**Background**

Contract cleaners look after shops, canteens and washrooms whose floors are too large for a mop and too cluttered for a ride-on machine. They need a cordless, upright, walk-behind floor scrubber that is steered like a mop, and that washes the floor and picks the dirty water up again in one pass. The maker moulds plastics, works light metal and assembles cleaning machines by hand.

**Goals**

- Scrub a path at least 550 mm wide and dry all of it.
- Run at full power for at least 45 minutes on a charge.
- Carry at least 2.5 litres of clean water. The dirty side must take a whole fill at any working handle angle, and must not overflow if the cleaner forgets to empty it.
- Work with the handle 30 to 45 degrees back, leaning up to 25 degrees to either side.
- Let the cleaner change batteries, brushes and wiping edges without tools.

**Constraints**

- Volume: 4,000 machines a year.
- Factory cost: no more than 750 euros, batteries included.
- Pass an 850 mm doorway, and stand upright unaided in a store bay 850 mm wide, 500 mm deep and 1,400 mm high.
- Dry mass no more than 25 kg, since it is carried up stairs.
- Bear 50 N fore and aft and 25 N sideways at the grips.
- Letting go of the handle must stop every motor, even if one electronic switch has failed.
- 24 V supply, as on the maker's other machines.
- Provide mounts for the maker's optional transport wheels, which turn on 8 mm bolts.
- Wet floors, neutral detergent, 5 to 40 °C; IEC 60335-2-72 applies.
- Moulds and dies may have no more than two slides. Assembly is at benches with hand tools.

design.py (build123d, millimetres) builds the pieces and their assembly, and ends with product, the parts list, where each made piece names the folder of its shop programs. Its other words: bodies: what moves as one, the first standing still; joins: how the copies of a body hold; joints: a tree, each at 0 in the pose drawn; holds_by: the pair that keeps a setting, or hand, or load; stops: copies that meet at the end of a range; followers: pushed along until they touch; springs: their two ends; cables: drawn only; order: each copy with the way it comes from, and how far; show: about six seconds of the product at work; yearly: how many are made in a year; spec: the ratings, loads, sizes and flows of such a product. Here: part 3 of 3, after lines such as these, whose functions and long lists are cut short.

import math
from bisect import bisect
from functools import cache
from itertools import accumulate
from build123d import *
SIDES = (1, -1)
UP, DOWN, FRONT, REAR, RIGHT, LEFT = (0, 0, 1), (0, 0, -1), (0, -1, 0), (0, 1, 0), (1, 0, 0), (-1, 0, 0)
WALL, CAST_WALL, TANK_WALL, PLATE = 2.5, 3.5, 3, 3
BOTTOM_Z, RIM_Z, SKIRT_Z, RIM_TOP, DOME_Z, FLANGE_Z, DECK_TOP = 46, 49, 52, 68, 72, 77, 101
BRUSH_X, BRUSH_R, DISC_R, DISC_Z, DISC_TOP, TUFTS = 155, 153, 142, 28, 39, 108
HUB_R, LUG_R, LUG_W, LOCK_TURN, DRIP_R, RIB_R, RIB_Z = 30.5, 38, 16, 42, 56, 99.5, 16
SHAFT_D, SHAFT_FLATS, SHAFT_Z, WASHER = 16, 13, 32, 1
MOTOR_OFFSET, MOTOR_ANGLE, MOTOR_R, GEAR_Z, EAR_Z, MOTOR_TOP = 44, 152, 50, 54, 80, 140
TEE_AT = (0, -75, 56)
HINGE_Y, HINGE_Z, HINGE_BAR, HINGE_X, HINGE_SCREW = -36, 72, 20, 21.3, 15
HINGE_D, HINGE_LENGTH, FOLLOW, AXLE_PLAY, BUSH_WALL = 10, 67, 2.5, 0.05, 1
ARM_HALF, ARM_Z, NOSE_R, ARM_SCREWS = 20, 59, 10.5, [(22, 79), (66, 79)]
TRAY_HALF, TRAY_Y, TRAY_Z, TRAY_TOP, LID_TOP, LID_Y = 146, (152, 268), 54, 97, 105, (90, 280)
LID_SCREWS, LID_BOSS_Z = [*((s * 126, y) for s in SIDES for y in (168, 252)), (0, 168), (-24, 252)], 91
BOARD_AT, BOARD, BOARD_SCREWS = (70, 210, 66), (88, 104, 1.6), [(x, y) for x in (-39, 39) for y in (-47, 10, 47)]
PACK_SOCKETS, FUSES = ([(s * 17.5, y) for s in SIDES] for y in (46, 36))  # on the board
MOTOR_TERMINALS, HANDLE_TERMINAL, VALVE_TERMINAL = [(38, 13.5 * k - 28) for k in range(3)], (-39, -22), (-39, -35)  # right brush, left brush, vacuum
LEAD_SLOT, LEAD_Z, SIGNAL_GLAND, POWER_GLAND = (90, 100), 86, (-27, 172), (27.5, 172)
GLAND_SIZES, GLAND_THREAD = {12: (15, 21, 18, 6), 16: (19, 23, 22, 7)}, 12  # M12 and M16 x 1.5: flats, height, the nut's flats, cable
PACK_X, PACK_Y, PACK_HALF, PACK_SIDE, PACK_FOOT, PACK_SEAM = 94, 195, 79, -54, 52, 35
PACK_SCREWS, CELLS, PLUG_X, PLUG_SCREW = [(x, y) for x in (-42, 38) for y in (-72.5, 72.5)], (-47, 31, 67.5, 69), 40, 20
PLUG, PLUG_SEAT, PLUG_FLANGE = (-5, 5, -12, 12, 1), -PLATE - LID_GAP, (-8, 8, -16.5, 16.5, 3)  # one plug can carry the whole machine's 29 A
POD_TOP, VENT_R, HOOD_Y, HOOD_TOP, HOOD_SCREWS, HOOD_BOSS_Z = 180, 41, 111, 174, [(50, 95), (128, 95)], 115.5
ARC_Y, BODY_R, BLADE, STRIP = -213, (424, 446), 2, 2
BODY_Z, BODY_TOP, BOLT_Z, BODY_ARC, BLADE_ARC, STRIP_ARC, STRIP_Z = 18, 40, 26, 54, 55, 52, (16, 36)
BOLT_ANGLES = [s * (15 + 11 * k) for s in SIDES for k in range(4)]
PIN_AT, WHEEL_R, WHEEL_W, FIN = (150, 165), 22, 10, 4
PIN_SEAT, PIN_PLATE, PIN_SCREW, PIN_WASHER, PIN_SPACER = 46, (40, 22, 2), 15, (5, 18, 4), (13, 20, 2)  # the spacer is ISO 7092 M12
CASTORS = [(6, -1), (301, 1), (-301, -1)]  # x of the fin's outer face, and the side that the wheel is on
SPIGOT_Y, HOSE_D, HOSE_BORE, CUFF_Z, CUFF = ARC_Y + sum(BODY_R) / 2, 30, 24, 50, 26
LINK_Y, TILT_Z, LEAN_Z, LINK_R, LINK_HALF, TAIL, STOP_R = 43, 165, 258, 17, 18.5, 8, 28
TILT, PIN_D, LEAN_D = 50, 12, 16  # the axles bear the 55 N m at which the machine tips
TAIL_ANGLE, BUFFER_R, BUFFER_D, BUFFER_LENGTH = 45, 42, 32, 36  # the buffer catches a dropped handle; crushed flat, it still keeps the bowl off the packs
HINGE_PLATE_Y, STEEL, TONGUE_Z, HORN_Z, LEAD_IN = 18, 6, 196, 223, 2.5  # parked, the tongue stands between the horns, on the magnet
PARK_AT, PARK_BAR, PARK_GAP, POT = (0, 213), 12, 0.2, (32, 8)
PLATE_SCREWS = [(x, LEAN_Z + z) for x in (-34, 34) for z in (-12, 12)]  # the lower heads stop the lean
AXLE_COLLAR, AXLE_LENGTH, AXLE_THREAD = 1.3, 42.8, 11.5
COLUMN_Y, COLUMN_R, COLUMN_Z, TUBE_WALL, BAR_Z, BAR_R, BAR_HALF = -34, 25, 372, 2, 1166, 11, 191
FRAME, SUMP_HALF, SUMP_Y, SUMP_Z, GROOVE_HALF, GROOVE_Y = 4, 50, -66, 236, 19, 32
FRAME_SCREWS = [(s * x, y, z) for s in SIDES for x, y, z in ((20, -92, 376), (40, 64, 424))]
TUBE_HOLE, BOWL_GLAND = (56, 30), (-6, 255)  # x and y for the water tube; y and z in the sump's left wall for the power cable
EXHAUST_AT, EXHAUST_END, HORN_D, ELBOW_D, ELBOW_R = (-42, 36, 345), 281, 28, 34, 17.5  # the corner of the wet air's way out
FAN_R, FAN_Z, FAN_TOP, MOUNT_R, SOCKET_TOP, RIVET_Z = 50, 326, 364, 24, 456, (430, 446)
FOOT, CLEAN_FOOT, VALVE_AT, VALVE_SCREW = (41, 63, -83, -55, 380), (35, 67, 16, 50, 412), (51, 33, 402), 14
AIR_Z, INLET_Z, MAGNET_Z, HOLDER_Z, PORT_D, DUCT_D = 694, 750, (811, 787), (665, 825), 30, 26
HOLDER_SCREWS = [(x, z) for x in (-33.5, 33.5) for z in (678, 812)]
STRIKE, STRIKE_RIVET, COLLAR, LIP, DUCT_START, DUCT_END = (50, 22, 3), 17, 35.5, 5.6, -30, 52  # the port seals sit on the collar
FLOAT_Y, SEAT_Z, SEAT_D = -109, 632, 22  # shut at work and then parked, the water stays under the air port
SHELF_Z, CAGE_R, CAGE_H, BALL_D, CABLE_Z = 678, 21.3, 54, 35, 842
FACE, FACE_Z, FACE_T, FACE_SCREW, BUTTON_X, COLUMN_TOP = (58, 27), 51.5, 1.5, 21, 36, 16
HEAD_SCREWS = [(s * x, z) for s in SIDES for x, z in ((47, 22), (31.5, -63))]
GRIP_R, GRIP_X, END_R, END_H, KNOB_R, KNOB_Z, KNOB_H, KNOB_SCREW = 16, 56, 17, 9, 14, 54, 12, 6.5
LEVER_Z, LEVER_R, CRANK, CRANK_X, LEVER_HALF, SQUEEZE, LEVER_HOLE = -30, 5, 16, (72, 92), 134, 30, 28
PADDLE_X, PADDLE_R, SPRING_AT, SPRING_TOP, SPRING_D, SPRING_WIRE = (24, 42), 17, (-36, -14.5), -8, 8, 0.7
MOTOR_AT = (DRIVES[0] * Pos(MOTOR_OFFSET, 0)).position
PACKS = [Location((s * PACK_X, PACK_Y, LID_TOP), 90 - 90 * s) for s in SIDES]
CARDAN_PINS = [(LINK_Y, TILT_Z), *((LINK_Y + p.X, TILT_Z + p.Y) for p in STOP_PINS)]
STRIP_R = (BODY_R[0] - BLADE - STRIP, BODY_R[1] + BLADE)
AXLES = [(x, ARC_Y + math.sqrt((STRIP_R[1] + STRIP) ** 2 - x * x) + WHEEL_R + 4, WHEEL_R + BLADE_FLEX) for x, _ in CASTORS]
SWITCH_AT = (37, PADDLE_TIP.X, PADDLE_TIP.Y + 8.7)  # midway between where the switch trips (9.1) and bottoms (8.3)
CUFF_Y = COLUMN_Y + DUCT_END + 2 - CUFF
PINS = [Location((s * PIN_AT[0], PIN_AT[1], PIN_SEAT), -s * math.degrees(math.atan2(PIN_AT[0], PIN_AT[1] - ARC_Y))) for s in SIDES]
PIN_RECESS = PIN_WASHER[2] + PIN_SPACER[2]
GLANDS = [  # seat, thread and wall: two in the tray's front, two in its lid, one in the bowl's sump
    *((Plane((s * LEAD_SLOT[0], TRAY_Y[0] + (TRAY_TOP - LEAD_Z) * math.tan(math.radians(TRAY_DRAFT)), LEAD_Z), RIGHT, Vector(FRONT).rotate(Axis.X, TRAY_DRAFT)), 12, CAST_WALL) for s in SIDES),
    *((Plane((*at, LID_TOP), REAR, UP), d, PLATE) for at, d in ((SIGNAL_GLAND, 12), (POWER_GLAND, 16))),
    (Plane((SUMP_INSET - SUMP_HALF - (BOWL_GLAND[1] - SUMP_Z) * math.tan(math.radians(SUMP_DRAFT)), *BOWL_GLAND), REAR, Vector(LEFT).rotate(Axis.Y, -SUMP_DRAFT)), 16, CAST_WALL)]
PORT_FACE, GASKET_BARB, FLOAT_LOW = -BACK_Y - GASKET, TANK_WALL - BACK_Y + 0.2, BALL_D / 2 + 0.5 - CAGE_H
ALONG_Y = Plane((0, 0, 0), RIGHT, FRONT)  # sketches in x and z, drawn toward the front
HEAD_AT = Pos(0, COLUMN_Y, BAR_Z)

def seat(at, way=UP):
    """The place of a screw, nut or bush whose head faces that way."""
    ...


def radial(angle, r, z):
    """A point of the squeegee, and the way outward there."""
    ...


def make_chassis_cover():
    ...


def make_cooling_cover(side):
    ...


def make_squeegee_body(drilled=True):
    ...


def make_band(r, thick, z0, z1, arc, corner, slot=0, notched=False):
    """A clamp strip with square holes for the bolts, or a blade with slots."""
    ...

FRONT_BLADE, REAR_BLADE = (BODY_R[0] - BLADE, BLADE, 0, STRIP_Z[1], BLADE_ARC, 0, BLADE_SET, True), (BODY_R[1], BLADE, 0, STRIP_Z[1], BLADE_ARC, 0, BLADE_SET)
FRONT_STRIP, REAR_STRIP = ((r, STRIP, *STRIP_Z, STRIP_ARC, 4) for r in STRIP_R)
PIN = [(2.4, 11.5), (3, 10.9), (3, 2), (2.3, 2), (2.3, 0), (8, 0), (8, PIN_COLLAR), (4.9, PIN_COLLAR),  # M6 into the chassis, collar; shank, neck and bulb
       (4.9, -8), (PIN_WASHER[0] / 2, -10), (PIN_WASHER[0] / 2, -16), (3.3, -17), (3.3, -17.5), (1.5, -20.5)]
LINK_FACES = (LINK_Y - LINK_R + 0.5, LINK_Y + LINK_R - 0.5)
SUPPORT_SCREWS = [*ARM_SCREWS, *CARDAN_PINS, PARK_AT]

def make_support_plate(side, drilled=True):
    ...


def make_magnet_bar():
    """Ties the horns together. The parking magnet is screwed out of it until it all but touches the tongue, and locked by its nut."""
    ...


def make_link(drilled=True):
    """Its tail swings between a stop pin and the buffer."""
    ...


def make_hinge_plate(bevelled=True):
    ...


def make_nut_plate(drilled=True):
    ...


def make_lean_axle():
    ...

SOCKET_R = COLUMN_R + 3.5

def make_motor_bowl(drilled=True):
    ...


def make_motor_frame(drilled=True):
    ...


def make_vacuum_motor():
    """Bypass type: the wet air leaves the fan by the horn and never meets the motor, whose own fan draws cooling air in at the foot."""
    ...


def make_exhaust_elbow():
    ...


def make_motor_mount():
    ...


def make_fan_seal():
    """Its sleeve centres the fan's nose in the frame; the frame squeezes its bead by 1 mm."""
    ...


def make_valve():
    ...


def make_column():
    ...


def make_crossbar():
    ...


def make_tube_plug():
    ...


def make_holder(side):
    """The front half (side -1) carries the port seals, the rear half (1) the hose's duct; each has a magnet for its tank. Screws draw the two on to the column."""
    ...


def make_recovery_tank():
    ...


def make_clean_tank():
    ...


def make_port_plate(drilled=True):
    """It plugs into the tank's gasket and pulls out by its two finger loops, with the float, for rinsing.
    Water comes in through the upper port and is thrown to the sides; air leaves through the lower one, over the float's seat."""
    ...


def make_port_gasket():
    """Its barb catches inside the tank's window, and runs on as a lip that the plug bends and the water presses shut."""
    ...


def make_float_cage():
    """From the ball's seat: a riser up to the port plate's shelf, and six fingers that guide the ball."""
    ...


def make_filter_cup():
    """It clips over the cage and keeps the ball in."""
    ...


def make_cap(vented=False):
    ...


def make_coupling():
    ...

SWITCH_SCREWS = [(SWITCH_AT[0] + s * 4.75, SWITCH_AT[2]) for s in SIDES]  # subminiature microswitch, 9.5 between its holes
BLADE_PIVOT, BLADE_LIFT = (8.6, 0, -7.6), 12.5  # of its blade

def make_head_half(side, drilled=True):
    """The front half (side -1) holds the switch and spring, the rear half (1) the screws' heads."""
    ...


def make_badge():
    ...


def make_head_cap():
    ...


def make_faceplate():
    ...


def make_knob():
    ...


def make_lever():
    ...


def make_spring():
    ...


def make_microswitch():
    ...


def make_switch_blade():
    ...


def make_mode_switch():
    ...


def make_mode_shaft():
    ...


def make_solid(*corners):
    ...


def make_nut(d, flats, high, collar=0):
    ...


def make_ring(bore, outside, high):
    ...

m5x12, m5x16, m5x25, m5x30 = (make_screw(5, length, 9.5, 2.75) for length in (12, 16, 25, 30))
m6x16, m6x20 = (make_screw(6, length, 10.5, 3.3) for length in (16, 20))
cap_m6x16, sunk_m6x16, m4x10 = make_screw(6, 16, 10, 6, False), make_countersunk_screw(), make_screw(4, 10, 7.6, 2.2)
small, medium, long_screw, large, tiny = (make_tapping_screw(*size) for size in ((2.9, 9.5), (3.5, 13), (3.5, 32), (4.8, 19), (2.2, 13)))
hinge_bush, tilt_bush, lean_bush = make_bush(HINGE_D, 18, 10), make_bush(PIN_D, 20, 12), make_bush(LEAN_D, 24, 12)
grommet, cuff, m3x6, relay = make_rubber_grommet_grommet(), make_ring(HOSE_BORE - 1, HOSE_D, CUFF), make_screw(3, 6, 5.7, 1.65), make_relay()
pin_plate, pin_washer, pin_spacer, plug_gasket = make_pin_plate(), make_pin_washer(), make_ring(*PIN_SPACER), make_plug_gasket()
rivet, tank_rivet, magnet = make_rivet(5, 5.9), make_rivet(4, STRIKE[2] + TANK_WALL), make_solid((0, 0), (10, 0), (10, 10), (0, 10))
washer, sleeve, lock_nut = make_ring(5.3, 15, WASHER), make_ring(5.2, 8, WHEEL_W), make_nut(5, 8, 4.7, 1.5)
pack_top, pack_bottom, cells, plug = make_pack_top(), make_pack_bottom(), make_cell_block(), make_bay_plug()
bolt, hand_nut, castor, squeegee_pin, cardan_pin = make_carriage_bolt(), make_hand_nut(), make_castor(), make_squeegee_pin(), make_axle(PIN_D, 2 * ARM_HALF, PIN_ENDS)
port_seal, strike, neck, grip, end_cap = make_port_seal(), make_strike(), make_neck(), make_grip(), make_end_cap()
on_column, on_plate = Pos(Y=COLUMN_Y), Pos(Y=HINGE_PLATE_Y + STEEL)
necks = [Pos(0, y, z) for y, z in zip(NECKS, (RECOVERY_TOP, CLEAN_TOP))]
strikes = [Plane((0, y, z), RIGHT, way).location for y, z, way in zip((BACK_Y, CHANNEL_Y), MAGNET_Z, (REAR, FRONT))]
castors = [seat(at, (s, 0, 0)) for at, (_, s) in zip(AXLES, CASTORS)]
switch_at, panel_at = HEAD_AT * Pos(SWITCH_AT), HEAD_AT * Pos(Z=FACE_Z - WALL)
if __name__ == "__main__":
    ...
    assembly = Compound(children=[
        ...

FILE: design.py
        make_chassis_cover(),  # Chassis cover-1
        *[seat((x, y, LID_BOSS_Z - PLATE), DOWN) * medium for x, y in LID_SCREWS],  # Chassis screw
        *[pack * Pos(X=PLUG_X) * plug for pack in PACKS],  # Bay plug
        *[pack * Pos(PLUG_X, 0, PLUG_SEAT) * plug_gasket for pack in PACKS],  # Plug gasket

        *[pack * seat((PLUG_X, s * PLUG_SCREW, -12), DOWN) * small for pack in PACKS for s in SIDES],  # Plug screw
        make_cooling_cover(1),  # Right cooling cover-1
        make_cooling_cover(-1),  # Left cooling cover-1
        *[Pos(s * x, y, HOOD_BOSS_Z + WALL) * medium for s in SIDES for x, y in HOOD_SCREWS],  # Cover screw
        *[pack * pack_bottom for pack in PACKS],  # Pack bottom
        *[pack * cells for pack in PACKS],  # Cell block
        *[pack * pack_top for pack in PACKS],  # Pack top
        *[pack * seat((x, y, PACK_SEAM - WALL), DOWN) * small for pack in PACKS for x, y in PACK_SCREWS],  # Pack screw
        *[Pos(s * PIN_AT[0], PIN_AT[1], TRAY_Z) * squeegee_pin for s in SIDES],  # Squeegee pin
        *[at * Pos(Z=-PIN_RECESS) * pin_washer for at in PINS],  # Pin washer
        *[at * Pos(Z=-PIN_SPACER[2]) * pin_spacer for at in PINS],  # Pin spacer
        *[at * pin_plate for at in PINS],  # Pin plate
        *[at * Pos(s * PIN_SCREW, 0, PIN_PLATE[2]) * small for at in PINS for s in SIDES],  # Pin screw
        make_squeegee_body(),  # Squeegee body-1
        *[at * cuff for at in (Pos(0, SPIGOT_Y, CUFF_Z), seat((0, CUFF_Y, INLET_Z), REAR))],  # Hose cuff
        make_band(*FRONT_BLADE),  # Front blade-1
        make_band(*REAR_BLADE),  # Rear blade-1
        make_band(*FRONT_STRIP),  # Front strip-1

        make_band(*REAR_STRIP),  # Rear strip-1

        *[Plane(at, UP, way).location * bolt for at, way in (radial(a, STRIP_R[1] + STRIP, BOLT_Z) for a in BOLT_ANGLES)],  # Blade bolt
        *[Plane(at, (way.Y, -way.X, 1), -way).location * hand_nut for at, way in (radial(a, STRIP_R[0] - 0.08, BOLT_Z) for a in BOLT_ANGLES)],  # Hand nut
        *[at * Pos(Z=WASHER + WHEEL_W / 2) * castor for at in castors],  # Castor
        *[at * Pos(Z=WASHER) * sleeve for at in castors],  # Castor axle
        *[at * Pos(Z=z) * washer for at in castors for z in (WASHER + WHEEL_W, 0, -FIN - WASHER)],  # Castor washer
        *[at * Pos(Z=2 * WASHER + WHEEL_W) * m5x25 for at in castors],  # Castor screw
        *[at * seat((0, 0, -FIN - WASHER), DOWN) * lock_nut for at in castors],  # Castor nut
        Plane.YZ.offset(ARM_HALF).location * make_support_plate(1),  # Right support plate-1
        Plane.YZ.offset(-ARM_HALF - STEEL).location * make_support_plate(-1),  # Left support plate-1
        *[seat((s * (ARM_HALF + STEEL), y, z), (s, 0, 0)) * sunk_m6x16 for s in SIDES for y, z in SUPPORT_SCREWS],  # Plate screw
        *[seat((0, y, z), RIGHT) * cardan_pin for y, z in CARDAN_PINS],  # Cardan pin
        seat((-BUFFER_LENGTH / 2, *CARDAN_PINS[2]), RIGHT) * make_ring(PIN_D - 0.5, BUFFER_D, BUFFER_LENGTH),  # Tilt buffer-1
        Pos(0, *PARK_AT) * make_magnet_bar(),  # Magnet bar-1
        seat((0, HINGE_PLATE_Y - PARK_GAP - POT[1], PARK_AT[1]), REAR) * make_solid((0, -10), (3, -10), (3, 0), (POT[0] / 2, 0), (POT[0] / 2, POT[1]), (0, POT[1])),  # Parking magnet-1
        seat((0, PARK_AT[0] + PARK_BAR / 2, PARK_AT[1]), REAR) * make_nut(6, 10, 3),  # Magnet nut-1
        make_link(),  # Link-1
        *[seat((s * LINK_HALF, LINK_Y, TILT_Z), (s, 0, 0)) * tilt_bush for s in SIDES],  # Tilt bush
        *[seat((0, y, LEAN_Z), (0, -s, 0)) * lean_bush for s, y in zip(SIDES, LINK_FACES)],  # Lean bush
        on_plate * ALONG_Y.location * make_hinge_plate(),  # Hinge plate-1
        seat((0, HINGE_PLATE_Y, LEAN_Z), REAR) * make_lean_axle(),  # Lean axle-1
        seat((0, HINGE_PLATE_Y + AXLE_LENGTH, LEAN_Z), REAR) * make_ring(6.4, 25, 1.5),  # Axle washer-1
        seat((0, HINGE_PLATE_Y + AXLE_LENGTH + 1.5, LEAN_Z), REAR) * m6x16,  # Axle screw-1
        *[on_plate * seat((x, 0, z), REAR) * cap_m6x16 for x, z in PLATE_SCREWS],  # Bowl screw
        Pos(0, HINGE_PLATE_Y - CAST_WALL - 0.4, LEAN_Z) * ALONG_Y.location * make_nut_plate(),  # Nut plate-1
        make_motor_bowl(),  # Motor bowl-1
        on_column * Pos(Z=SUMP_Z + CAST_WALL) * make_motor_mount(),  # Motor mount-1
        on_column * make_vacuum_motor(),  # Vacuum motor-1
        make_exhaust_elbow(),  # Exhaust elbow-1
        on_column * Pos(Z=FAN_TOP) * make_fan_seal(),  # Fan seal-1
        make_motor_frame(),  # Motor frame-1
        *[seat((x, y, z - CAST_WALL), DOWN) * large for x, y, z in FRAME_SCREWS],  # Frame screw
        Pos(VALVE_AT) * Pos(Z=-PLATE) * make_valve(),  # Solenoid valve-1
        *[Pos(VALVE_AT) * Pos(Y=s * VALVE_SCREW) * m4x10 for s in SIDES],  # Valve screw
        on_column * make_column(),  # Column-1
        *[seat((s * (SOCKET_R + 0.25), COLUMN_Y, z), (s, 0, 0)) * rivet for s in SIDES for z in RIVET_Z],  # Rivet
        HEAD_AT * make_crossbar(),  # Crossbar-1
        on_column * Pos(Z=(AIR_Z + INLET_Z) / 2) * make_tube_plug(),  # Tube plug-1
        on_column * Pos(Z=CABLE_Z) * seat((0, COLUMN_R - 0.4, 0), REAR) * grommet,  # Grommet-1
        on_column * make_holder(-1),  # Front holder-1
        on_column * make_holder(1),  # Rear holder-1
        *[on_column * seat((x, PLATE, z), REAR) * medium for x, z in HOLDER_SCREWS],  # Holder screw
        *[on_column * seat((0, -COLLAR, z), FRONT) * port_seal for z in (AIR_Z, INLET_Z)],  # Port seal
        *[at * Pos(Z=STRIKE[2]) * magnet for at in strikes],  # Magnet
        make_recovery_tank(),  # Recovery tank-1
        make_clean_tank(),  # Clean tank-1
        *[at * strike for at in strikes],  # Strike plate
        *[at * Pos(s * STRIKE_RIVET, 0, STRIKE[2]) * tank_rivet for at in strikes for s in SIDES],  # Strike rivet
        make_port_gasket(),  # Port gasket-1
        make_port_plate(),  # Port plate-1
        Pos(0, FLOAT_Y, SEAT_Z) * make_float_cage(),  # Float cage-1
        Pos(0, FLOAT_Y, SEAT_Z) * make_filter_cup(),  # Filter cup-1
        Pos(0, FLOAT_Y, SEAT_Z + FLOAT_LOW) * Sphere(BALL_D / 2),  # Float ball-1
        *[at * neck for at in necks],  # Tank neck
        necks[0] * make_cap(),  # Sealed cap-1
        necks[1] * make_cap(vented=True),  # Vented cap-1
        Pos(*VALVE_AT[:2], CLEAN_FOOT[4]) * make_coupling(),  # Water coupling-1
        HEAD_AT * make_head_half(-1),  # Head front-1
        HEAD_AT * make_head_half(1),  # Head rear-1
        *[HEAD_AT * seat((x, WALL, z), REAR) * medium for x, z in HEAD_SCREWS],  # Head screw
        HEAD_AT * make_badge(),  # Badge-1
        HEAD_AT * make_head_cap(),  # Head cap-1
        HEAD_AT * Pos(Z=FACE_Z) * make_faceplate(),  # Faceplate-1
        *[HEAD_AT * Pos(0, s * FACE_SCREW, FACE_Z + FACE_T) * long_screw for s in SIDES],  # Faceplate screw
        panel_at * make_mode_switch(),  # Mode switch-1
        panel_at * make_mode_shaft(),  # Mode shaft-1
        panel_at * Pos(Z=WALL + FACE_T) * make_nut(10, 14, 2.5),  # Mode nut-1
        HEAD_AT * Pos(Z=KNOB_Z) * make_knob(),  # Knob-1
        HEAD_AT * seat((0, 11.5, KNOB_Z + KNOB_SCREW), REAR) * make_solid((0, -10), (1.1, -10), (1.5, -9.6), (1.5, 0), (0, 0)),  # Knob screw-1
        panel_at * Pos(X=BUTTON_X) * make_solid((0, -15), (4.75, -15), (4.75, 0), (3.5, 0), (3.5, 7), (2.5, 7), (2.5, 11, 1), (0, 11)),  # Water button-1
        panel_at * Pos(BUTTON_X, 0, WALL + FACE_T) * make_nut(7, 10, 1.8),  # Button nut-1
        *[HEAD_AT * seat((0, 0, 0), (s, 0, 0)) * grip for s in SIDES],  # Grip
        *[HEAD_AT * seat((s * BAR_HALF, 0, 0), (s, 0, 0)) * end_cap for s in SIDES],  # End cap
        HEAD_AT * Pos(Z=LEVER_Z) * make_lever(),  # Lever-1
        HEAD_AT * Pos(*SPRING_AT, LEVER_Z + 2) * make_spring(),  # Lever spring-1
        switch_at * make_microswitch(),  # Lever switch-1
        switch_at * Pos(BLADE_PIVOT) * Rot(Y=-BLADE_LIFT) * make_switch_blade(),  # Switch blade-1
        *[HEAD_AT * seat((x, SWITCH_AT[1] + 3.2, z), REAR) * tiny for x, z in SWITCH_SCREWS],  # Switch screw
    ])


def copies(name, *numbers):
    return [f"{name}-{n}" for n in numbers]


def first(name, count):
    return copies(name, *range(1, count + 1))


def made(material, finish, *names, **more):
    return {name: {"folder": name.lower().replace(" ", "_"), "material": material, "finish": finish, **more} for name in names}


def standard(size, *names):
    return {name: {"bought": size, "finish": "stainless steel"} for name in names}


def unit(bought, material, finish, grams, **more):
    return {"bought": bought, "material": material, "finish": finish, "grams": grams, **more}


def thread(male, d, pitch, start, end, x=0, y=0):
    return {"male": male, "d": d, "pitch": pitch, "from": [x, y, start], "to": [x, y, end]}


def put(names, way=None, travel=40, **more):
    return {"put": [names] if isinstance(names, str) else names, **({"from": list(way), "travel": travel} if way else {}), **more}


def group(name, *steps):
    return {"group": name, "steps": list(steps)}


def hinge(name, on, moves, at, axis, **more):
    return {"name": name, "type": "hinge", "on": on, "moves": moves, "at": list(at), "axis": list(axis), **more}


def in_head(x, y, z):
    return [x, COLUMN_Y + y, BAR_Z + z]


def cable(d, finish, *through):
    return {"d": d, "finish": finish, "through": [[body, list(at), list(way)] for body, at, way in through]}


def pair(d, pole, *through, red=RIGHT):
    """A red and a black lead side by side; they start at pole and at its opposite. red: the red lead's side, where they don't run across the machine."""
    def spread(k, way):
        return Vector(pole) if k == 0 else Vector(REAR if Vector(way).X else red) * 0.55 * d

    return [cable(d, finish, *((body, Vector(at) + spread(k, way) * s, way) for k, (body, at, way) in enumerate(through))) for s, finish in zip(SIDES, ("red plastic", "black plastic"))]


GEARMOTOR = "helical gearmotor 24 V 220 W, 350 rpm, 4.6 N m, either way round, offset shaft"
MODE_SWITCH = "sealed rotary switch, 3 positions, 3 poles, M10 bush, solder lugs, 24 V 1 A"
MICROSWITCH = "sealed snap-action switch with hinged blade, 20 mm case, 24 V 3 A"
BUTTON = "sealed latching push switch, M7 bush, 24 V 1 A"
LEAN, FLOAT_RISE = 30, -FLOAT_LOW - math.sqrt(BALL_D**2 - SEAT_D**2) / 2
DARK, BLACK, GREY, BLUE = "#33373c plastic", "black plastic", "#d9dcdf plastic", "#2b8fc9 plastic"


def socket(at, x=0, y=0, z=0):
    return Vector(BOARD_AT) + (at[0] + x, at[1] + y, BOARD[2] + z)


def from_terminal(at):
    """Out of a screw terminal at the board's edge, and up."""
    s = math.copysign(1, at[0])
    return [("chassis", socket(at, z=3), (s, 0, 0)), ("chassis", socket(at, 12 * s, z=11), UP)]


def through_gland(body, k, inward=False, shift=(0, 0, 0)):
    on, d, _ = GLANDS[k]
    ends = [(body, on.from_local_coords((0, 0, z)) + shift, -on.z_dir if inward else on.z_dir) for z in (-GLAND_THREAD, GLAND_SIZES[d][1])]
    return ends[::-1] if inward else ends


def to_brush(s):
    return [*through_gland("chassis", SIDES.index(s)), ("chassis", (s * LEAD_SLOT[0], LEAD_SLOT[1], LID_TOP), UP), ("deck", (s * MOTOR_AT.X, MOTOR_AT.Y + MOTOR_R, 122), FRONT)]


def to_bowl(off=0):
    """A high-flex cable with 380 mm free between the glands. Its loop stands clear round the left of the cardan, and bends to no less than 7.5 diameters."""
    loop = [("chassis", (-10, 170, 199 + off), (-0.75, -0.1, 0.65)), ("link", (-138, 56, 252 + off), FRONT)]
    return [*through_gland("chassis", 3, shift=(0, off, 0)), *loop, *through_gland("column", 4, True, (0, 0, off))]


MODE_LUGS = FACE_Z - WALL - 20
CABLES = [  # the stretch hose, the water tubes, then the leads
    cable(HOSE_D, "black rubber", ("chassis", (0, SPIGOT_Y, CUFF_Z + CUFF), UP), ("chassis", (0, SPIGOT_Y, 95), UP), ("chassis", (0, 187, 130), FRONT), ("chassis", (0, 142, 130), FRONT), ("link", (0, 96, 195), UP),
          ("column", (0, 86, 270), UP), ("column", (0, 52, 400), UP), ("column", (0, 52, INLET_Z - 32), UP), ("column", (0, CUFF_Y + CUFF, INLET_Z), FRONT)),
    cable(6, "blue plastic", ("column", Vector(VALVE_AT) - (0, 0, 34), DOWN), ("column", (*TUBE_HOLE, 305), DOWN), ("column", (*TUBE_HOLE, 270), DOWN), ("link", (26, 86, 205), DOWN), ("chassis", (24, 92, 158), DOWN),
          ("chassis", (24, 84, 108), DOWN), ("chassis", (24, 84, 72), DOWN), ("deck", (22, 55, 53), FRONT), ("deck", (0, -25, 53), FRONT), ("deck", Vector(TEE_AT) + (0, 12, 0), FRONT)),
    *(cable(4, "blue plastic", ("deck", Vector(TEE_AT) + (s * 12, 0, 0), (s, 0, 0)), ("deck", (s * 135, -58, 69), (s, 0, 0)), ("deck", (s * BRUSH_X, -DRIP_R, 60), DOWN), ("deck", (s * BRUSH_X, -DRIP_R, BOTTOM_Z), DOWN)) for s in SIDES),
    *(lead for s, at, way in zip(SIDES, PACK_SOCKETS, ([(100, 246, 96)], [(30, 260.5, 96), (-40, 260.5, 96)])) for lead in pair(  # plus is the outer contact in both bays, so either pack fits either
        3.4, (-3.6, 0, 0), ("chassis", socket(at), UP), *(("chassis", p, (s, 0, 0)) for p in way), ("chassis", (s * 119, 226, 86), FRONT), ("chassis", (s * (PACK_X + PLUG_X), PACK_Y, LID_TOP - 12), UP), red=(s, 0, 0))),
    *(cable(6, "black rubber", *to_brush(s)) for s in SIDES), cable(GLAND_SIZES[16][3], "black rubber", *to_bowl()),  # the sheaths, which the glands grip
    *(lead for s, at in zip(SIDES, MOTOR_TERMINALS) for lead in pair(  # the left motor's leads are crossed at its terminal, so that it turns the other way
        2.4, (0, s * 2.5, 0), *from_terminal(at), *(("chassis", (x, 190, 88), LEFT) for x in ((105,) if s > 0 else (105, -70))), *to_brush(s))),
    *pair(2.4, (0, 2.5, 0), *from_terminal(MOTOR_TERMINALS[2]), ("chassis", (55, 178, 83), LEFT), *to_bowl(-0.8), ("column", (-30, -4, 268), UP), ("column", (-24, COLUMN_Y + 24, 298), (1, -1, 0))),
    *pair(1.4, (0, 1.75, 0), *from_terminal(VALVE_TERMINAL), *to_bowl(1.8), ("column", (-28, 2, 272), UP), ("column", (0, 12, 305), RIGHT), ("column", (32, 23, 350), UP), ("column", Vector(VALVE_AT) - (11, 10, 18), RIGHT)),
    cable(5, "grey plastic", ("chassis", socket(HANDLE_TERMINAL, z=3), LEFT), ("chassis", socket(HANDLE_TERMINAL, -30, -2, 3), (-1, -0.2, 0)), *through_gland("chassis", 2), ("chassis", (SIGNAL_GLAND[0], 135, 180), FRONT),
          ("link", (-22, 84, 215), UP), ("column", (-16, 68, 290), UP), ("column", (-16, 64, 440), UP),
          ("column", (-22, 30, 600), UP), ("column", (-22, 33, MAGNET_Z[1]), UP), ("column", (0, COLUMN_Y + COLUMN_R, CABLE_Z), FRONT), ("column", (0, COLUMN_Y - 5, CABLE_Z + 30), UP),
          ("column", in_head(0, 17, 0), UP), ("column", in_head(5, 8.7, MODE_LUGS), UP)),
    *(cable(1.4, finish, ("column", in_head(5 + 5 * k, 8.7 * (k - 1), MODE_LUGS), DOWN), ("column", in_head(22, -14 + 2 * k, 21), RIGHT), ("column", in_head(SWITCH_AT[0] + x, SWITCH_AT[1], SWITCH_AT[2] + 9), DOWN))
      for k, (x, finish) in enumerate(((8, "red plastic"), (-0.8, "black plastic")))),

    *pair(1.4, (0, 2, 0), ("column", in_head(10, 0, MODE_LUGS), DOWN), ("column", in_head(24, 0, 21), RIGHT), ("column", in_head(BUTTON_X, 0, MODE_LUGS + 5), UP)),
]

product = {
    "name": "Cordless twin-disc floor scrubber",
    "yearly": 4000,
    "pieces": {
        **made("aluminium A380", "dark grey paint", "Deck cover", "Chassis"),
        **made("aluminium A356", "dark grey paint", "Right post", "Left post"),
        **made("zinc", "dark grey paint", "Link"),

        **made("PP-GF30", BLACK, "Bottom cover", "Squeegee body"),
        **made("PA6-GF30", BLACK, "Hub", "Hand nut", "Motor frame", "Front holder", "Rear holder"),
        **made("PA6-GF30", DARK, "Motor bowl"),
        **made("PA6-GF30", BLUE, "Lever"),
        **made("PP", BLUE, "Brush disc"),
        **made("TPE", BLUE, "End cap"),
        **made("PP", GREY, "Bumper"),
        **made("copolyester", "clear", "Right guard", "Left guard"),
        **made("ABS", DARK, "Chassis cover", "Right cooling cover", "Left cooling cover", "Head front", "Head rear", "Head cap"),
        **made("ABS", "aluminium", "Badge"),
        **made("PC-ABS V0", GREY, "Pack top"),
        **made("PC-ABS V0", DARK, "Pack bottom"),
        **made("acetal (POM)", GREY, "Castor"),
        **made("HDPE", GREY, "Recovery tank", "Port plate", "Float cage"),
        **made("HDPE", BLUE, "Clean tank"),
        **made("rubber EPDM", "black rubber", "Rim protector", "Grip", "Motor mount", "Fan seal", "Tube plug", "Port seal", "Port gasket"),
        **made("foam", "black rubber", "Lid gasket", "Plug gasket"),
        **made("rubber NR", "black rubber", "Pin washer"),
        **made("rubber NR", "#b5432f plastic", "Front blade", "Rear blade"),
        **made("aluminium 6061-T6", "aluminium", "Column", "Crossbar", "Hinge support", "Knob"),
        **made("aluminium 5052-H32", "aluminium", "Faceplate"),
        **made("stainless steel 304", "stainless steel", "Right support plate", "Left support plate", "Magnet bar", "Nut plate", "Cardan pin", "Lean axle", "Front strip", "Rear strip", "Pin plate", "Lever spring"),
        **made("stainless steel 303", "stainless steel", "Hinge shaft"),
        **made("stainless steel 303", "stainless steel", "Squeegee pin", threads=[thread(True, 6, 1, 2, PIN[0][1])]),
        **made("stainless steel 430", "stainless steel", "Hinge plate", "Strike plate"),
        **made("FR4", "green plastic", "Main board"),
        **standard("ISO7380 M3x6", "Board screw"),
        **standard("ISO7380 M4x10", "Valve screw"),  # the machine screws and the squeegee pins have a locking patch
        **standard("ISO7380 M5x12", "Deck screw", "Hub screw"),
        **standard("ISO7380 M5x16", "Motor screw"),
        **standard("ISO7380 M5x25", "Castor screw"),
        **standard("ISO7380 M5x30", "Hinge screw"),
        **standard("ISO7380 M6x16", "Axle screw"),
        **standard("ISO7380 M6x20", "Post screw"),
        **standard("ISO10642 M6x16", "Plate screw"),
        **standard("ISO4762 M6x16", "Bowl screw"),
        **standard("ISO7040 M5", "Castor nut"),
        **standard("ISO4035 M6", "Magnet nut"),
        **standard("ISO4026 M3x10", "Knob screw"),
        **standard("TAPPING 2.2x13", "Switch screw"),
        **standard("TAPPING 2.9x9.5", "Guard screw", "Tee screw", "Pin screw", "Plug screw", "Pack screw"),
        **standard("TAPPING 3.5x13", "Chassis screw", "Cover screw", "Holder screw", "Head screw"),
        **standard("TAPPING 3.5x32", "Faceplate screw"),
        **standard("TAPPING 4.8x19", "Frame screw"),
        **standard("MAGNET 20x10", "Magnet"),
        "Parking magnet": unit("neodymium pot magnet 32 x 8 with M6 x 10 stud, sealed, 340 N", "steel", "nickel plated", 48, threads=[thread(True, 6, 1, 0, -10)]),
        **dict.fromkeys(("Hub washer", "Castor washer"), unit("large washer ISO7093 M5, 15 x 1, A2", "stainless steel", "stainless steel", 1.2)),
        "Axle washer": unit("penny washer M6, 25 x 1.5, A2", "stainless steel", "stainless steel", 5.4),
        "Pin spacer": unit("small washer ISO7092 M12, 13 x 20 x 2, A2", "stainless steel", "stainless steel", 2.9),
        "Blade bolt": unit("carriage bolt M5 x 40, DIN 603, A2", "stainless steel", "stainless steel", 7, threads=[thread(True, 5, 0.8, -40, -24)]),
        "Castor axle": unit("spacer sleeve 8 x 5.2 x 10, A2", "stainless steel", "stainless steel", 2.3),
        "Rivet": unit("sealed blind rivet 5 x 11, dome head", "aluminium", "aluminium", 1.3, set=True),
        "Strike rivet": unit("sealed blind rivet 4 x 11, dome head", "aluminium", "aluminium", 0.8, set=True),
        **{f"{name} bush": unit(f"flanged plain bush {size}, plastic", "filled pa6 with solid lubricant", "dark grey plastic", grams)
           for name, size, grams in (("Hinge", "10 x 12 x 10, flange 18", 0.7), ("Tilt", "12 x 14 x 12, flange 20", 0.9), ("Lean", "16 x 18 x 12, flange 24", 1.2))},
        **{f"{name} gland": unit(f"cable gland M{d} x 1.5, long thread, IP68", "pa6", BLACK, grams, threads=[thread(True, d, 1.5, 0, -GLAND_THREAD)]) for name, d, grams in (("Small", 12, 4), ("Large", 16, 6))},
        **{f"{name} gland nut": unit(f"lock nut for a cable gland, M{d} x 1.5", "pa6", BLACK, 1, threads=[thread(False, d, 1.5, 0, 5)]) for name, d in (("Small", 12), ("Large", 16))},
        "Tilt buffer": unit("rubber buffer sleeve 32 x 11.5 x 36, 70 Shore A", "rubber", "black rubber", 29),
        "Exhaust elbow": unit("EPDM hose elbow, 90 degrees, 26 mm bore", "rubber EPDM", "black rubber", 30),
        "Filter cup": unit("clip-on strainer basket 45 x 59, 0.5 mm mesh", "PP", "white plastic", 7, flexible=True),
        "Hose cuff": unit("ribbed cuff of a 24 mm stretch hose", "rubber", "black rubber", 9),
        "Grommet": unit("rubber grommet for a 12 mm hole, 12 x 8, 2 mm panel", "rubber", "black rubber", 0.95, flexible=True),
        "Bristles": unit("tufted bristle ring for a 310 mm scrubbing disc", "PP", "black plastic", 220),
        "Gearmotor": unit(GEARMOTOR, "aluminium", "black paint", 2100),
        "Gearmotor shaft": unit(GEARMOTOR, "steel", "steel", 30, threads=[thread(False, 5, 0.8, SHAFT_Z, SHAFT_Z + 12)]),
        "Vacuum motor": unit("tangential bypass vacuum motor for wet pick-up, 24 V 250 W, with cooling fan and thermal cut-out", "steel", "zinc steel", 1000),
        "Cell block": unit("lithium-ion cell block 7S4P, 24 V 14 Ah, with protection board, thermistor and 45 A socket", "PC", "blue plastic", 1400),
        "Bay plug": unit("battery blade connector, 45 A", "PBT", BLACK, 17),
        "Relay": unit("power relay for circuit boards, 24 V coil 0.4 W, open at rest, 16 A at 24 V DC, 29 x 12.7 x 15.7", "PBT", BLACK, 13),
        "Solenoid valve": unit("water solenoid valve 24 V 4 W, closed at rest, direct acting, 1.5 mm orifice, 6 mm push-in outlet", "acetal", BLACK, 60, threads=[thread(False, 4, 0.7, 0, -9, y=s * VALVE_SCREW) for s in SIDES]),
        "Tee": unit("push-in reducing tee 6 to 2 x 4 mm, with eye", "acetal", BLACK, 6),
        "Water coupling": unit("self-closing tank coupling with strainer and O-ring, for an 8 mm spigot, spin-weld", "HDPE", GREY, 5),
        "Tank neck": unit("spin-weld tank neck, 40 mm thread", "HDPE", GREY, 12, threads=[thread(True, 40, 3, 3, 17)]),
        **{name: unit(f"ribbed screw cap with {fitted}, 40 mm thread", "PP", BLACK, 13, threads=[thread(False, 40, 3, 4, 17)]) for name, fitted in (("Sealed cap", "gasket"), ("Vented cap", "gasket and one-way vent"))},
        "Float ball": unit("hollow float ball 35 mm, 11 g", "PP", "white plastic", 11),
        "Mode switch": unit(MODE_SWITCH, "pa6", BLACK, 9, threads=[thread(True, 10, 0.75, 0.5, 8)]),
        "Mode shaft": unit(MODE_SWITCH, "pa6", "white plastic", 0.8),
        "Mode nut": unit(MODE_SWITCH, "brass", "nickel plated", 2, threads=[thread(False, 10, 0.75, 0, 2.5)]),
        "Water button": unit(BUTTON, "pa6", BLACK, 4, threads=[thread(True, 7, 0.75, 0, 7)]),
        "Button nut": unit(BUTTON, "brass", "nickel plated", 0.7, threads=[thread(False, 7, 0.75, 0, 1.8)]),
        "Lever switch": unit(MICROSWITCH, "pbt", BLACK, 1.6),
        "Switch blade": unit(MICROSWITCH, "stainless steel", "stainless steel", 0.15),
    },
    "bodies": {
        "deck": ["Deck cover-1"],
        **{name: [f"{piece}-{n}" for piece in ("Gearmotor shaft", "Hub", "Hub washer", "Hub screw", "Brush disc", "Bristles")] for n, name in ((1, "right brush"), (2, "left brush"))},
        "chassis": [*(f"{name}-1" for name in ("Chassis", "Main board", "Chassis cover", "Right cooling cover", "Left cooling cover", "Squeegee body", "Front blade", "Rear blade", "Front strip", "Rear strip",
                                               "Right support plate", "Left support plate", "Magnet bar", "Parking magnet", "Magnet nut", "Hose cuff", "Lid gasket", "Tilt buffer", "Large gland", "Large gland nut")),
                    *(c for name in ("Hinge bush", "Bay plug", "Plug gasket", "Pack bottom", "Cell block", "Pack top", "Squeegee pin", "Pin washer", "Pin spacer", "Pin plate") for c in first(name, 2)),
                    *(c for name in ("Small gland", "Small gland nut", "Castor axle", "Castor screw", "Castor nut", "Cardan pin", "Relay") for c in first(name, 3)),
                    *(c for name in ("Pin screw", "Plug screw", "Cover screw") for c in first(name, 4)), *first("Board screw", 6), *first("Chassis screw", 6),
                    *first("Plate screw", 12), *first("Castor washer", 9), *first("Pack screw", 8), *first("Blade bolt", 8), *first("Hand nut", 8)],
        **{f"castor {n}": [f"Castor-{n}"] for n in (1, 2, 3)},
        "link": ["Link-1", *first("Tilt bush", 2), *first("Lean bush", 2)],
        "column": [*(f"{name}-1" for name in ("Hinge plate", "Nut plate", "Lean axle", "Axle washer", "Axle screw", "Motor bowl", "Motor mount", "Vacuum motor", "Fan seal", "Motor frame", "Solenoid valve", "Column", "Crossbar",
                                              "Tube plug", "Front holder", "Rear holder", "Recovery tank", "Clean tank", "Sealed cap", "Vented cap", "Port plate", "Float cage", "Water coupling", "Head front", "Head rear",
                                              "Badge", "Head cap", "Faceplate", "Mode switch", "Mode nut", "Water button", "Button nut", "Lever spring", "Lever switch", "Exhaust elbow", "Port gasket", "Filter cup", "Grommet")),
                   *(c for name in ("Valve screw", "Port seal", "Magnet", "Strike plate", "Tank neck", "Faceplate screw", "Grip", "End cap", "Switch screw") for c in first(name, 2)),
                   *(c for name in ("Bowl screw", "Frame screw", "Rivet", "Holder screw", "Strike rivet", "Head screw") for c in first(name, 4)), "Hose cuff-2", "Large gland-2", "Large gland nut-2"],
        "lever": ["Lever-1"], "blade": ["Switch blade-1"], "knob": ["Knob-1", "Knob screw-1", "Mode shaft-1"], "float": ["Float ball-1"],
    },
    "joins": [
        ["Grommet-1", "Column-1", "snap"], ["Port gasket-1", "Recovery tank-1", "snap"], ["Port plate-1", "Port gasket-1", "press"], ["Filter cup-1", "Float cage-1", "snap"],
        *([f"{a}-{n}", f"{b}-{n if both_of else 1}", how] for n in (1, 2) for a, b, both_of, how in (
            ("Hinge bush", "Chassis", False, "press"), ("Tilt bush", "Link", False, "press"), ("Lean bush", "Link", False, "press"), ("Pack bottom", "Chassis cover", False, "snap"),
            ("Squeegee pin", "Pin washer", True, "snap"), ("Port seal", "Front holder", False, "press"), ("Grip", "Crossbar", False, "press"), ("End cap", "Crossbar", False, "press"), ("Magnet", "Strike plate", True, "magnet"))),
        *([f"Bristles-{n}", f"Brush disc-{n}", "weld"] for n in (1, 2)),
        ["Magnet-1", "Front holder-1", "glue"], ["Magnet-2", "Rear holder-1", "glue"], ["Badge-1", "Head front-1", "glue"], ["Lid gasket-1", "Chassis-1", "glue"],
        *([f"Relay-{n}", "Main board-1", "glue"] for n in (1, 2, 3)),  # soldered
        ["Column-1", "Motor frame-1", "glue"],  # seals the socket and takes up its play; the rivets carry
        ["Crossbar-1", "Column-1", "weld"],  # TIG; sized for the 115 MPa that are left beside the seam: the rated lean gives 52 at most
        ["Lean axle-1", "Hinge plate-1", "weld"],
        ["Tank neck-1", "Recovery tank-1", "weld"], ["Tank neck-2", "Clean tank-1", "weld"], ["Water coupling-1", "Clean tank-1", "weld"],  # spun
        ["Float cage-1", "Port plate-1", "weld"],  # hot plate, in a jig
        ["Tilt buffer-1", "Cardan pin-3", "press"], ["Fan seal-1", "Vacuum motor-1", "press"], ["Exhaust elbow-1", "Vacuum motor-1", "press"],
        ["Front holder-1", "Column-1", "clamp"], ["Rear holder-1", "Column-1", "clamp"],
        ["Motor mount-1", "Motor bowl-1", "press"], ["Vacuum motor-1", "Motor mount-1", "press"], ["Tube plug-1", "Column-1", "press"], ["Hose cuff-1", "Squeegee body-1", "press"], ["Hose cuff-2", "Rear holder-1", "press"],
    ],
    "joints": [
        *(hinge(name, "deck", name, (s * BRUSH_X, 0, SHAFT_Z), (0, 0, s)) for s, name in zip(SIDES, ("right brush", "left brush"))),
        hinge("follow", "deck", "chassis", (0, HINGE_Y, HINGE_Z), RIGHT, range=[0, FOLLOW], holds_by="load"),  # bristles and blades are drawn unloaded; at work the bristles splay and it rides off its stops
        *(hinge(f"castor {n}", "chassis", f"castor {n}", at, RIGHT) for n, at in enumerate(AXLES, 1)),
        hinge("tilt", "chassis", "link", (0, LINK_Y, TILT_Z), LEFT, range=[0, TILT], holds_by="hand"),  # upright, its weight and the parking magnet hold it
        hinge("lean", "link", "column", (0, LINK_Y, LEAN_Z), REAR, range=[-LEAN, LEAN], after={"tilt": 30}, holds_by="hand"),  # upright, the horns hold it
        hinge("squeeze", "column", "lever", in_head(0, 0, LEVER_Z), LEFT, range=[0, SQUEEZE]),
        hinge("switch", "column", "blade", in_head(*(Vector(SWITCH_AT) + BLADE_PIVOT)), REAR, range=[0, 10.5]),
        hinge("mode", "column", "knob", in_head(0, 0, KNOB_Z), DOWN, range=[0, 60], holds_by=["Mode shaft-1", "Mode switch-1"]),  # off, scrub, scrub and dry
        {"name": "float", "type": "slide", "on": "column", "moves": "float", "at": [0, FLOAT_Y, SEAT_Z], "axis": UP, "range": [0, FLOAT_RISE], "holds_by": "load"},  # the ball is loose in its cage
    ],
    "stops": [
        {"joint": "follow", "at": 0, "between": ["Chassis-1", "Bottom cover-1"]}, {"joint": "follow", "at": FOLLOW, "between": ["Chassis-1", "Deck cover-1"]},
        {"joint": "tilt", "at": 0, "between": ["Link-1", "Cardan pin-2"]}, {"joint": "tilt", "at": TILT, "between": ["Link-1", "Tilt buffer-1"]},
        {"joint": "lean", "at": -LEAN, "between": ["Link-1", "Bowl screw-1"]}, {"joint": "lean", "at": LEAN, "between": ["Link-1", "Bowl screw-3"]},
        *({"joint": "squeeze", "at": at, "between": ["Lever-1", "Head front-1"]} for at in (0, SQUEEZE)),
        {"joint": "float", "at": 0, "between": ["Float ball-1", "Filter cup-1"]}, {"joint": "float", "at": FLOAT_RISE, "between": ["Float ball-1", "Float cage-1"]},
    ],
    "followers": [{"joint": "switch", "between": ["Switch blade-1", "Lever-1"], "toward": -1}],
    "springs": [{"copy": "Lever spring-1", "from": ["lever", in_head(*SPRING_AT, LEVER_Z + 2)], "to": ["column", in_head(*SPRING_AT, SPRING_TOP)]}],
    "cables": CABLES,
    "spec": {
        "size": [None, None, 1232], "grams": 22600, "volts": 24, "watts": 694, "run_hours": 1,
        "flows": [{"of": "air", "in": [0, COLUMN_Y + DUCT_END - 4, INLET_Z], "out": [*EXHAUST_AT[:2], EXHAUST_END + 4], "open": {"float": 0}, "shut": {"float": FLOAT_RISE}, "bore": 18}],
        "work": [{"drive": "squeeze", "by": "finger", "out": "switch", "travel": 8.5, "newtons": 8}],
        "loads": [{"joint": "tilt", "newton_metres": 55}, {"joint": "lean", "newton_metres": 30}],
    },
    "order": [
        group("chassis",
              put("Chassis-1"), put("Hinge bush-1", RIGHT), put("Hinge bush-2", LEFT), put(first("Squeegee pin", 2), DOWN), group("board", put("Main board-1"), put(first("Relay", 3), UP)), put("@board", UP, 60), put(first("Board screw", 6), UP, 60),
              put(first("Small gland", 2), GLANDS[0][0].z_dir, 15), put(first("Small gland nut", 2), path=[list(GLANDS[0][0].z_dir * -10), [0, 0, 40]]), put("Lid gasket-1", UP),
              group("link", put("Link-1"), put("Tilt bush-1", RIGHT), put("Tilt bush-2", LEFT), put("Lean bush-1", FRONT), put("Lean bush-2", REAR)),
              put("Left support plate-1", LEFT), put(copies("Plate screw", 7, 8), LEFT), put(first("Cardan pin", 3), RIGHT, 50), put(copies("Plate screw", 9, 10, 11), LEFT),
              put("Tilt buffer-1", RIGHT, 50), put("@link", RIGHT, 60), put("Right support plate-1", RIGHT), put(first("Plate screw", 5), RIGHT)),
        put("Deck cover-1"), put(["Right post-1", "Left post-1"], UP), put(first("Post screw", 4), DOWN),
        put("@chassis", REAR, 250), put("Hinge shaft-1", path=[[60, 0, 0], [0, 0, -60]]),
        *(put(f"Hinge support-{n}", path=[[14 * s, 0, 0], [0, 0, -60]]) for n, s in enumerate(SIDES, 1)), put(first("Hinge screw", 4), DOWN),
        put([*first("Gearmotor", 2), *first("Gearmotor shaft", 2)], DOWN, 100), put(first("Motor screw", 6), DOWN), put("Rim protector-1", DOWN),
        group("bottom", put("Bottom cover-1"), put("Tee-1", UP), put("Tee screw-1", UP)), put("@bottom", DOWN), put(first("Deck screw", 10), DOWN),
        put(["Bumper-1", "Right guard-1", "Left guard-1"], DOWN), put(first("Guard screw", 5), DOWN), *(put(first(name, 2), DOWN) for name in ("Hub", "Hub washer", "Hub screw")),
        group("handle",
              put("Column-1"), put("Crossbar-1", RIGHT, 230), put("Tube plug-1", DOWN, 420), put("Grommet-1", REAR),
              put("Front holder-1", FRONT), put("Rear holder-1", REAR, 70), put(first("Holder screw", 4), REAR), put([*first("Port seal", 2), "Magnet-1"], FRONT), put(["Magnet-2", "Hose cuff-2"], REAR),
              put("Lever-1", path=[[0, 7.4, 0], [170, 0, 0]]), *(put(f"{name}-{n}", (s, 0, 0), 150) for name in ("Grip", "End cap") for n, s in enumerate(SIDES, 1)),
              group("front", put("Head front-1"), put("Badge-1", FRONT), put(["Lever switch-1", "Switch blade-1"], REAR), put(first("Switch screw", 2), REAR), put("Lever spring-1", REAR)),
              put("@front", FRONT, 50), put("Head rear-1", REAR, 50), put(first("Head screw", 4), REAR, 50),
              group("panel", put("Head cap-1"), put("Faceplate-1", UP), put(["Mode switch-1", "Mode shaft-1", "Water button-1"], DOWN), put(["Mode nut-1", "Button nut-1"], UP), put("Knob-1", UP), put("Knob screw-1", REAR)),
              put("@panel", UP), put(first("Faceplate screw", 2), UP),
              group("frame", put("Motor frame-1"), put("Solenoid valve-1", DOWN), put(first("Valve screw", 2), UP, 60)), put("@frame", DOWN, 110),
              put(copies("Rivet", 1, 2), RIGHT, 20), put(copies("Rivet", 3, 4), LEFT, 20),
              group("bowl", group("hinge", put("Hinge plate-1"), put("Lean axle-1", REAR)), put("Motor bowl-1"), put("@hinge", REAR, 100), put("Nut plate-1", path=[[0, -6, 0], [0, 0, 240]]),
                    put(first("Bowl screw", 4), REAR, 100), put("Large gland-2", GLANDS[4][0].z_dir), put("Large gland nut-2", path=[list(GLANDS[4][0].z_dir * -12), [0, 0, 200]]), put("Motor mount-1", UP, 240),
                    group("fan", put("Vacuum motor-1"), put("Exhaust elbow-1", REAR), put("Fan seal-1", UP)), put("@fan", UP, 240)),
              put("@bowl", DOWN, 110), put(first("Frame screw", 4), DOWN, 170)),
        put("@handle", path=[[0, -3, 0], [0, -150, 0]]), put("Axle washer-1", REAR), put("Axle screw-1", REAR),
        group("magnet", put("Parking magnet-1"), put("Magnet nut-1", FRONT), put("Magnet bar-1", FRONT)), put("@magnet", FRONT, 100), put("Plate screw-6", RIGHT), put("Plate screw-12", LEFT),
        group("lid", put("Chassis cover-1"), put(["Small gland-3", "Large gland-1"], UP), put(["Small gland nut-3", "Large gland nut-1"], DOWN),
              put(first("Plug gasket", 2), DOWN), put(first("Bay plug", 2), DOWN), put(first("Plug screw", 4), DOWN)),
        put("@lid", path=[[0, 0, 20], [0, 200, 0]]), put(first("Chassis screw", 6), DOWN, 60),  # once the cables are through their glands and in the board's terminals
        *(put(f"{hand} cooling cover-1", path=[[0, 0, 45], [s * 320, 0, 0]]) for s, hand in zip(SIDES, ("Right", "Left"))), put(first("Cover screw", 4), UP, 80),
        group("squeegee",
              put("Squeegee body-1"), put(first("Pin washer", 2), UP), put(first("Pin spacer", 2), UP), put(first("Pin plate", 2), UP), put(first("Pin screw", 4), UP),
              put("Hose cuff-1", UP),  # the hose stretches down through the chimney, so the cuff goes on and off in the hand
              put(["Front blade-1", "Rear blade-1"], DOWN), put(["Front strip-1", "Rear strip-1"], DOWN),
              *(put(f"{name}-{n}", radial(a, 1, 0)[1] * s, 45) for n, a in enumerate(BOLT_ANGLES, 1) for name, s in (("Blade bolt", 1), ("Hand nut", -1))),
              *(step for n, (_, s) in enumerate(CASTORS, 1) for step in (
                  group(f"castor {n}", put(f"Castor screw-{n}"), *(put(name, (-s, 0, 0)) for name in (f"Castor washer-{3 * n - 2}", f"Castor axle-{n}", f"Castor-{n}", f"Castor washer-{3 * n - 1}"))),
                  put(f"@castor {n}", (s, 0, 0), 15), put(f"Castor washer-{3 * n}", (-s, 0, 0), 10), put(f"Castor nut-{n}", (-s, 0, 0), 10)))),
        put("@squeegee", DOWN, 80),
        *(step for n, s in enumerate(SIDES, 1) for step in (
            group(f"brush {n}", put(f"Brush disc-{n}"), put(f"Bristles-{n}", DOWN)), put(f"@brush {n}", DOWN, 50, turn={"at": [s * BRUSH_X, 0, 0], "axis": UP, "angle": s * LOCK_TURN}),
            group(f"pack {n}", put(f"Pack bottom-{n}"), put(f"Cell block-{n}", UP), put(f"Pack top-{n}", UP), put(copies("Pack screw", *range(4 * n - 3, 4 * n + 1)), DOWN, 50)), put(f"@pack {n}", UP, 90))),
        group("clean", put("Clean tank-1"), put("Tank neck-2", UP), put("Water coupling-1", DOWN), put("Vented cap-1", UP), put("Strike plate-2", FRONT), put(copies("Strike rivet", 3, 4), FRONT)),
        put("@clean", path=[[0, 0, 44], [0, 120, 60]]),
        group("recovery", put("Recovery tank-1"), put("Tank neck-1", UP), put("Sealed cap-1", UP), put("Port gasket-1", REAR, 120),
              group("float", put("Port plate-1"), put("Float cage-1", DOWN, 120), put("Float ball-1", DOWN, 80), put("Filter cup-1", DOWN, 80)), put("@float", REAR, 170), put("Strike plate-1", REAR, 120), put(first("Strike rivet", 2), REAR, 120)),
        put("@recovery", path=[[0, 0, 16], [0, -130, 36]]),
    ],
    "show": [
        {"move": {"mode": 60}, "seconds": 0.6}, {"move": {"tilt": 40}, "seconds": 1.2}, {"move": {"squeeze": SQUEEZE}, "seconds": 0.4},
        {"move": {"right brush": 720, "left brush": 720, "lean": 20}, "seconds": 1.3, "steady": True}, {"move": {"right brush": 1800, "left brush": 1800, "lean": -20}, "seconds": 1.8, "steady": True},
        {"move": {"right brush": 2160, "left brush": 2160, "lean": 0, "squeeze": 0}, "seconds": 0.8},
    ],
}
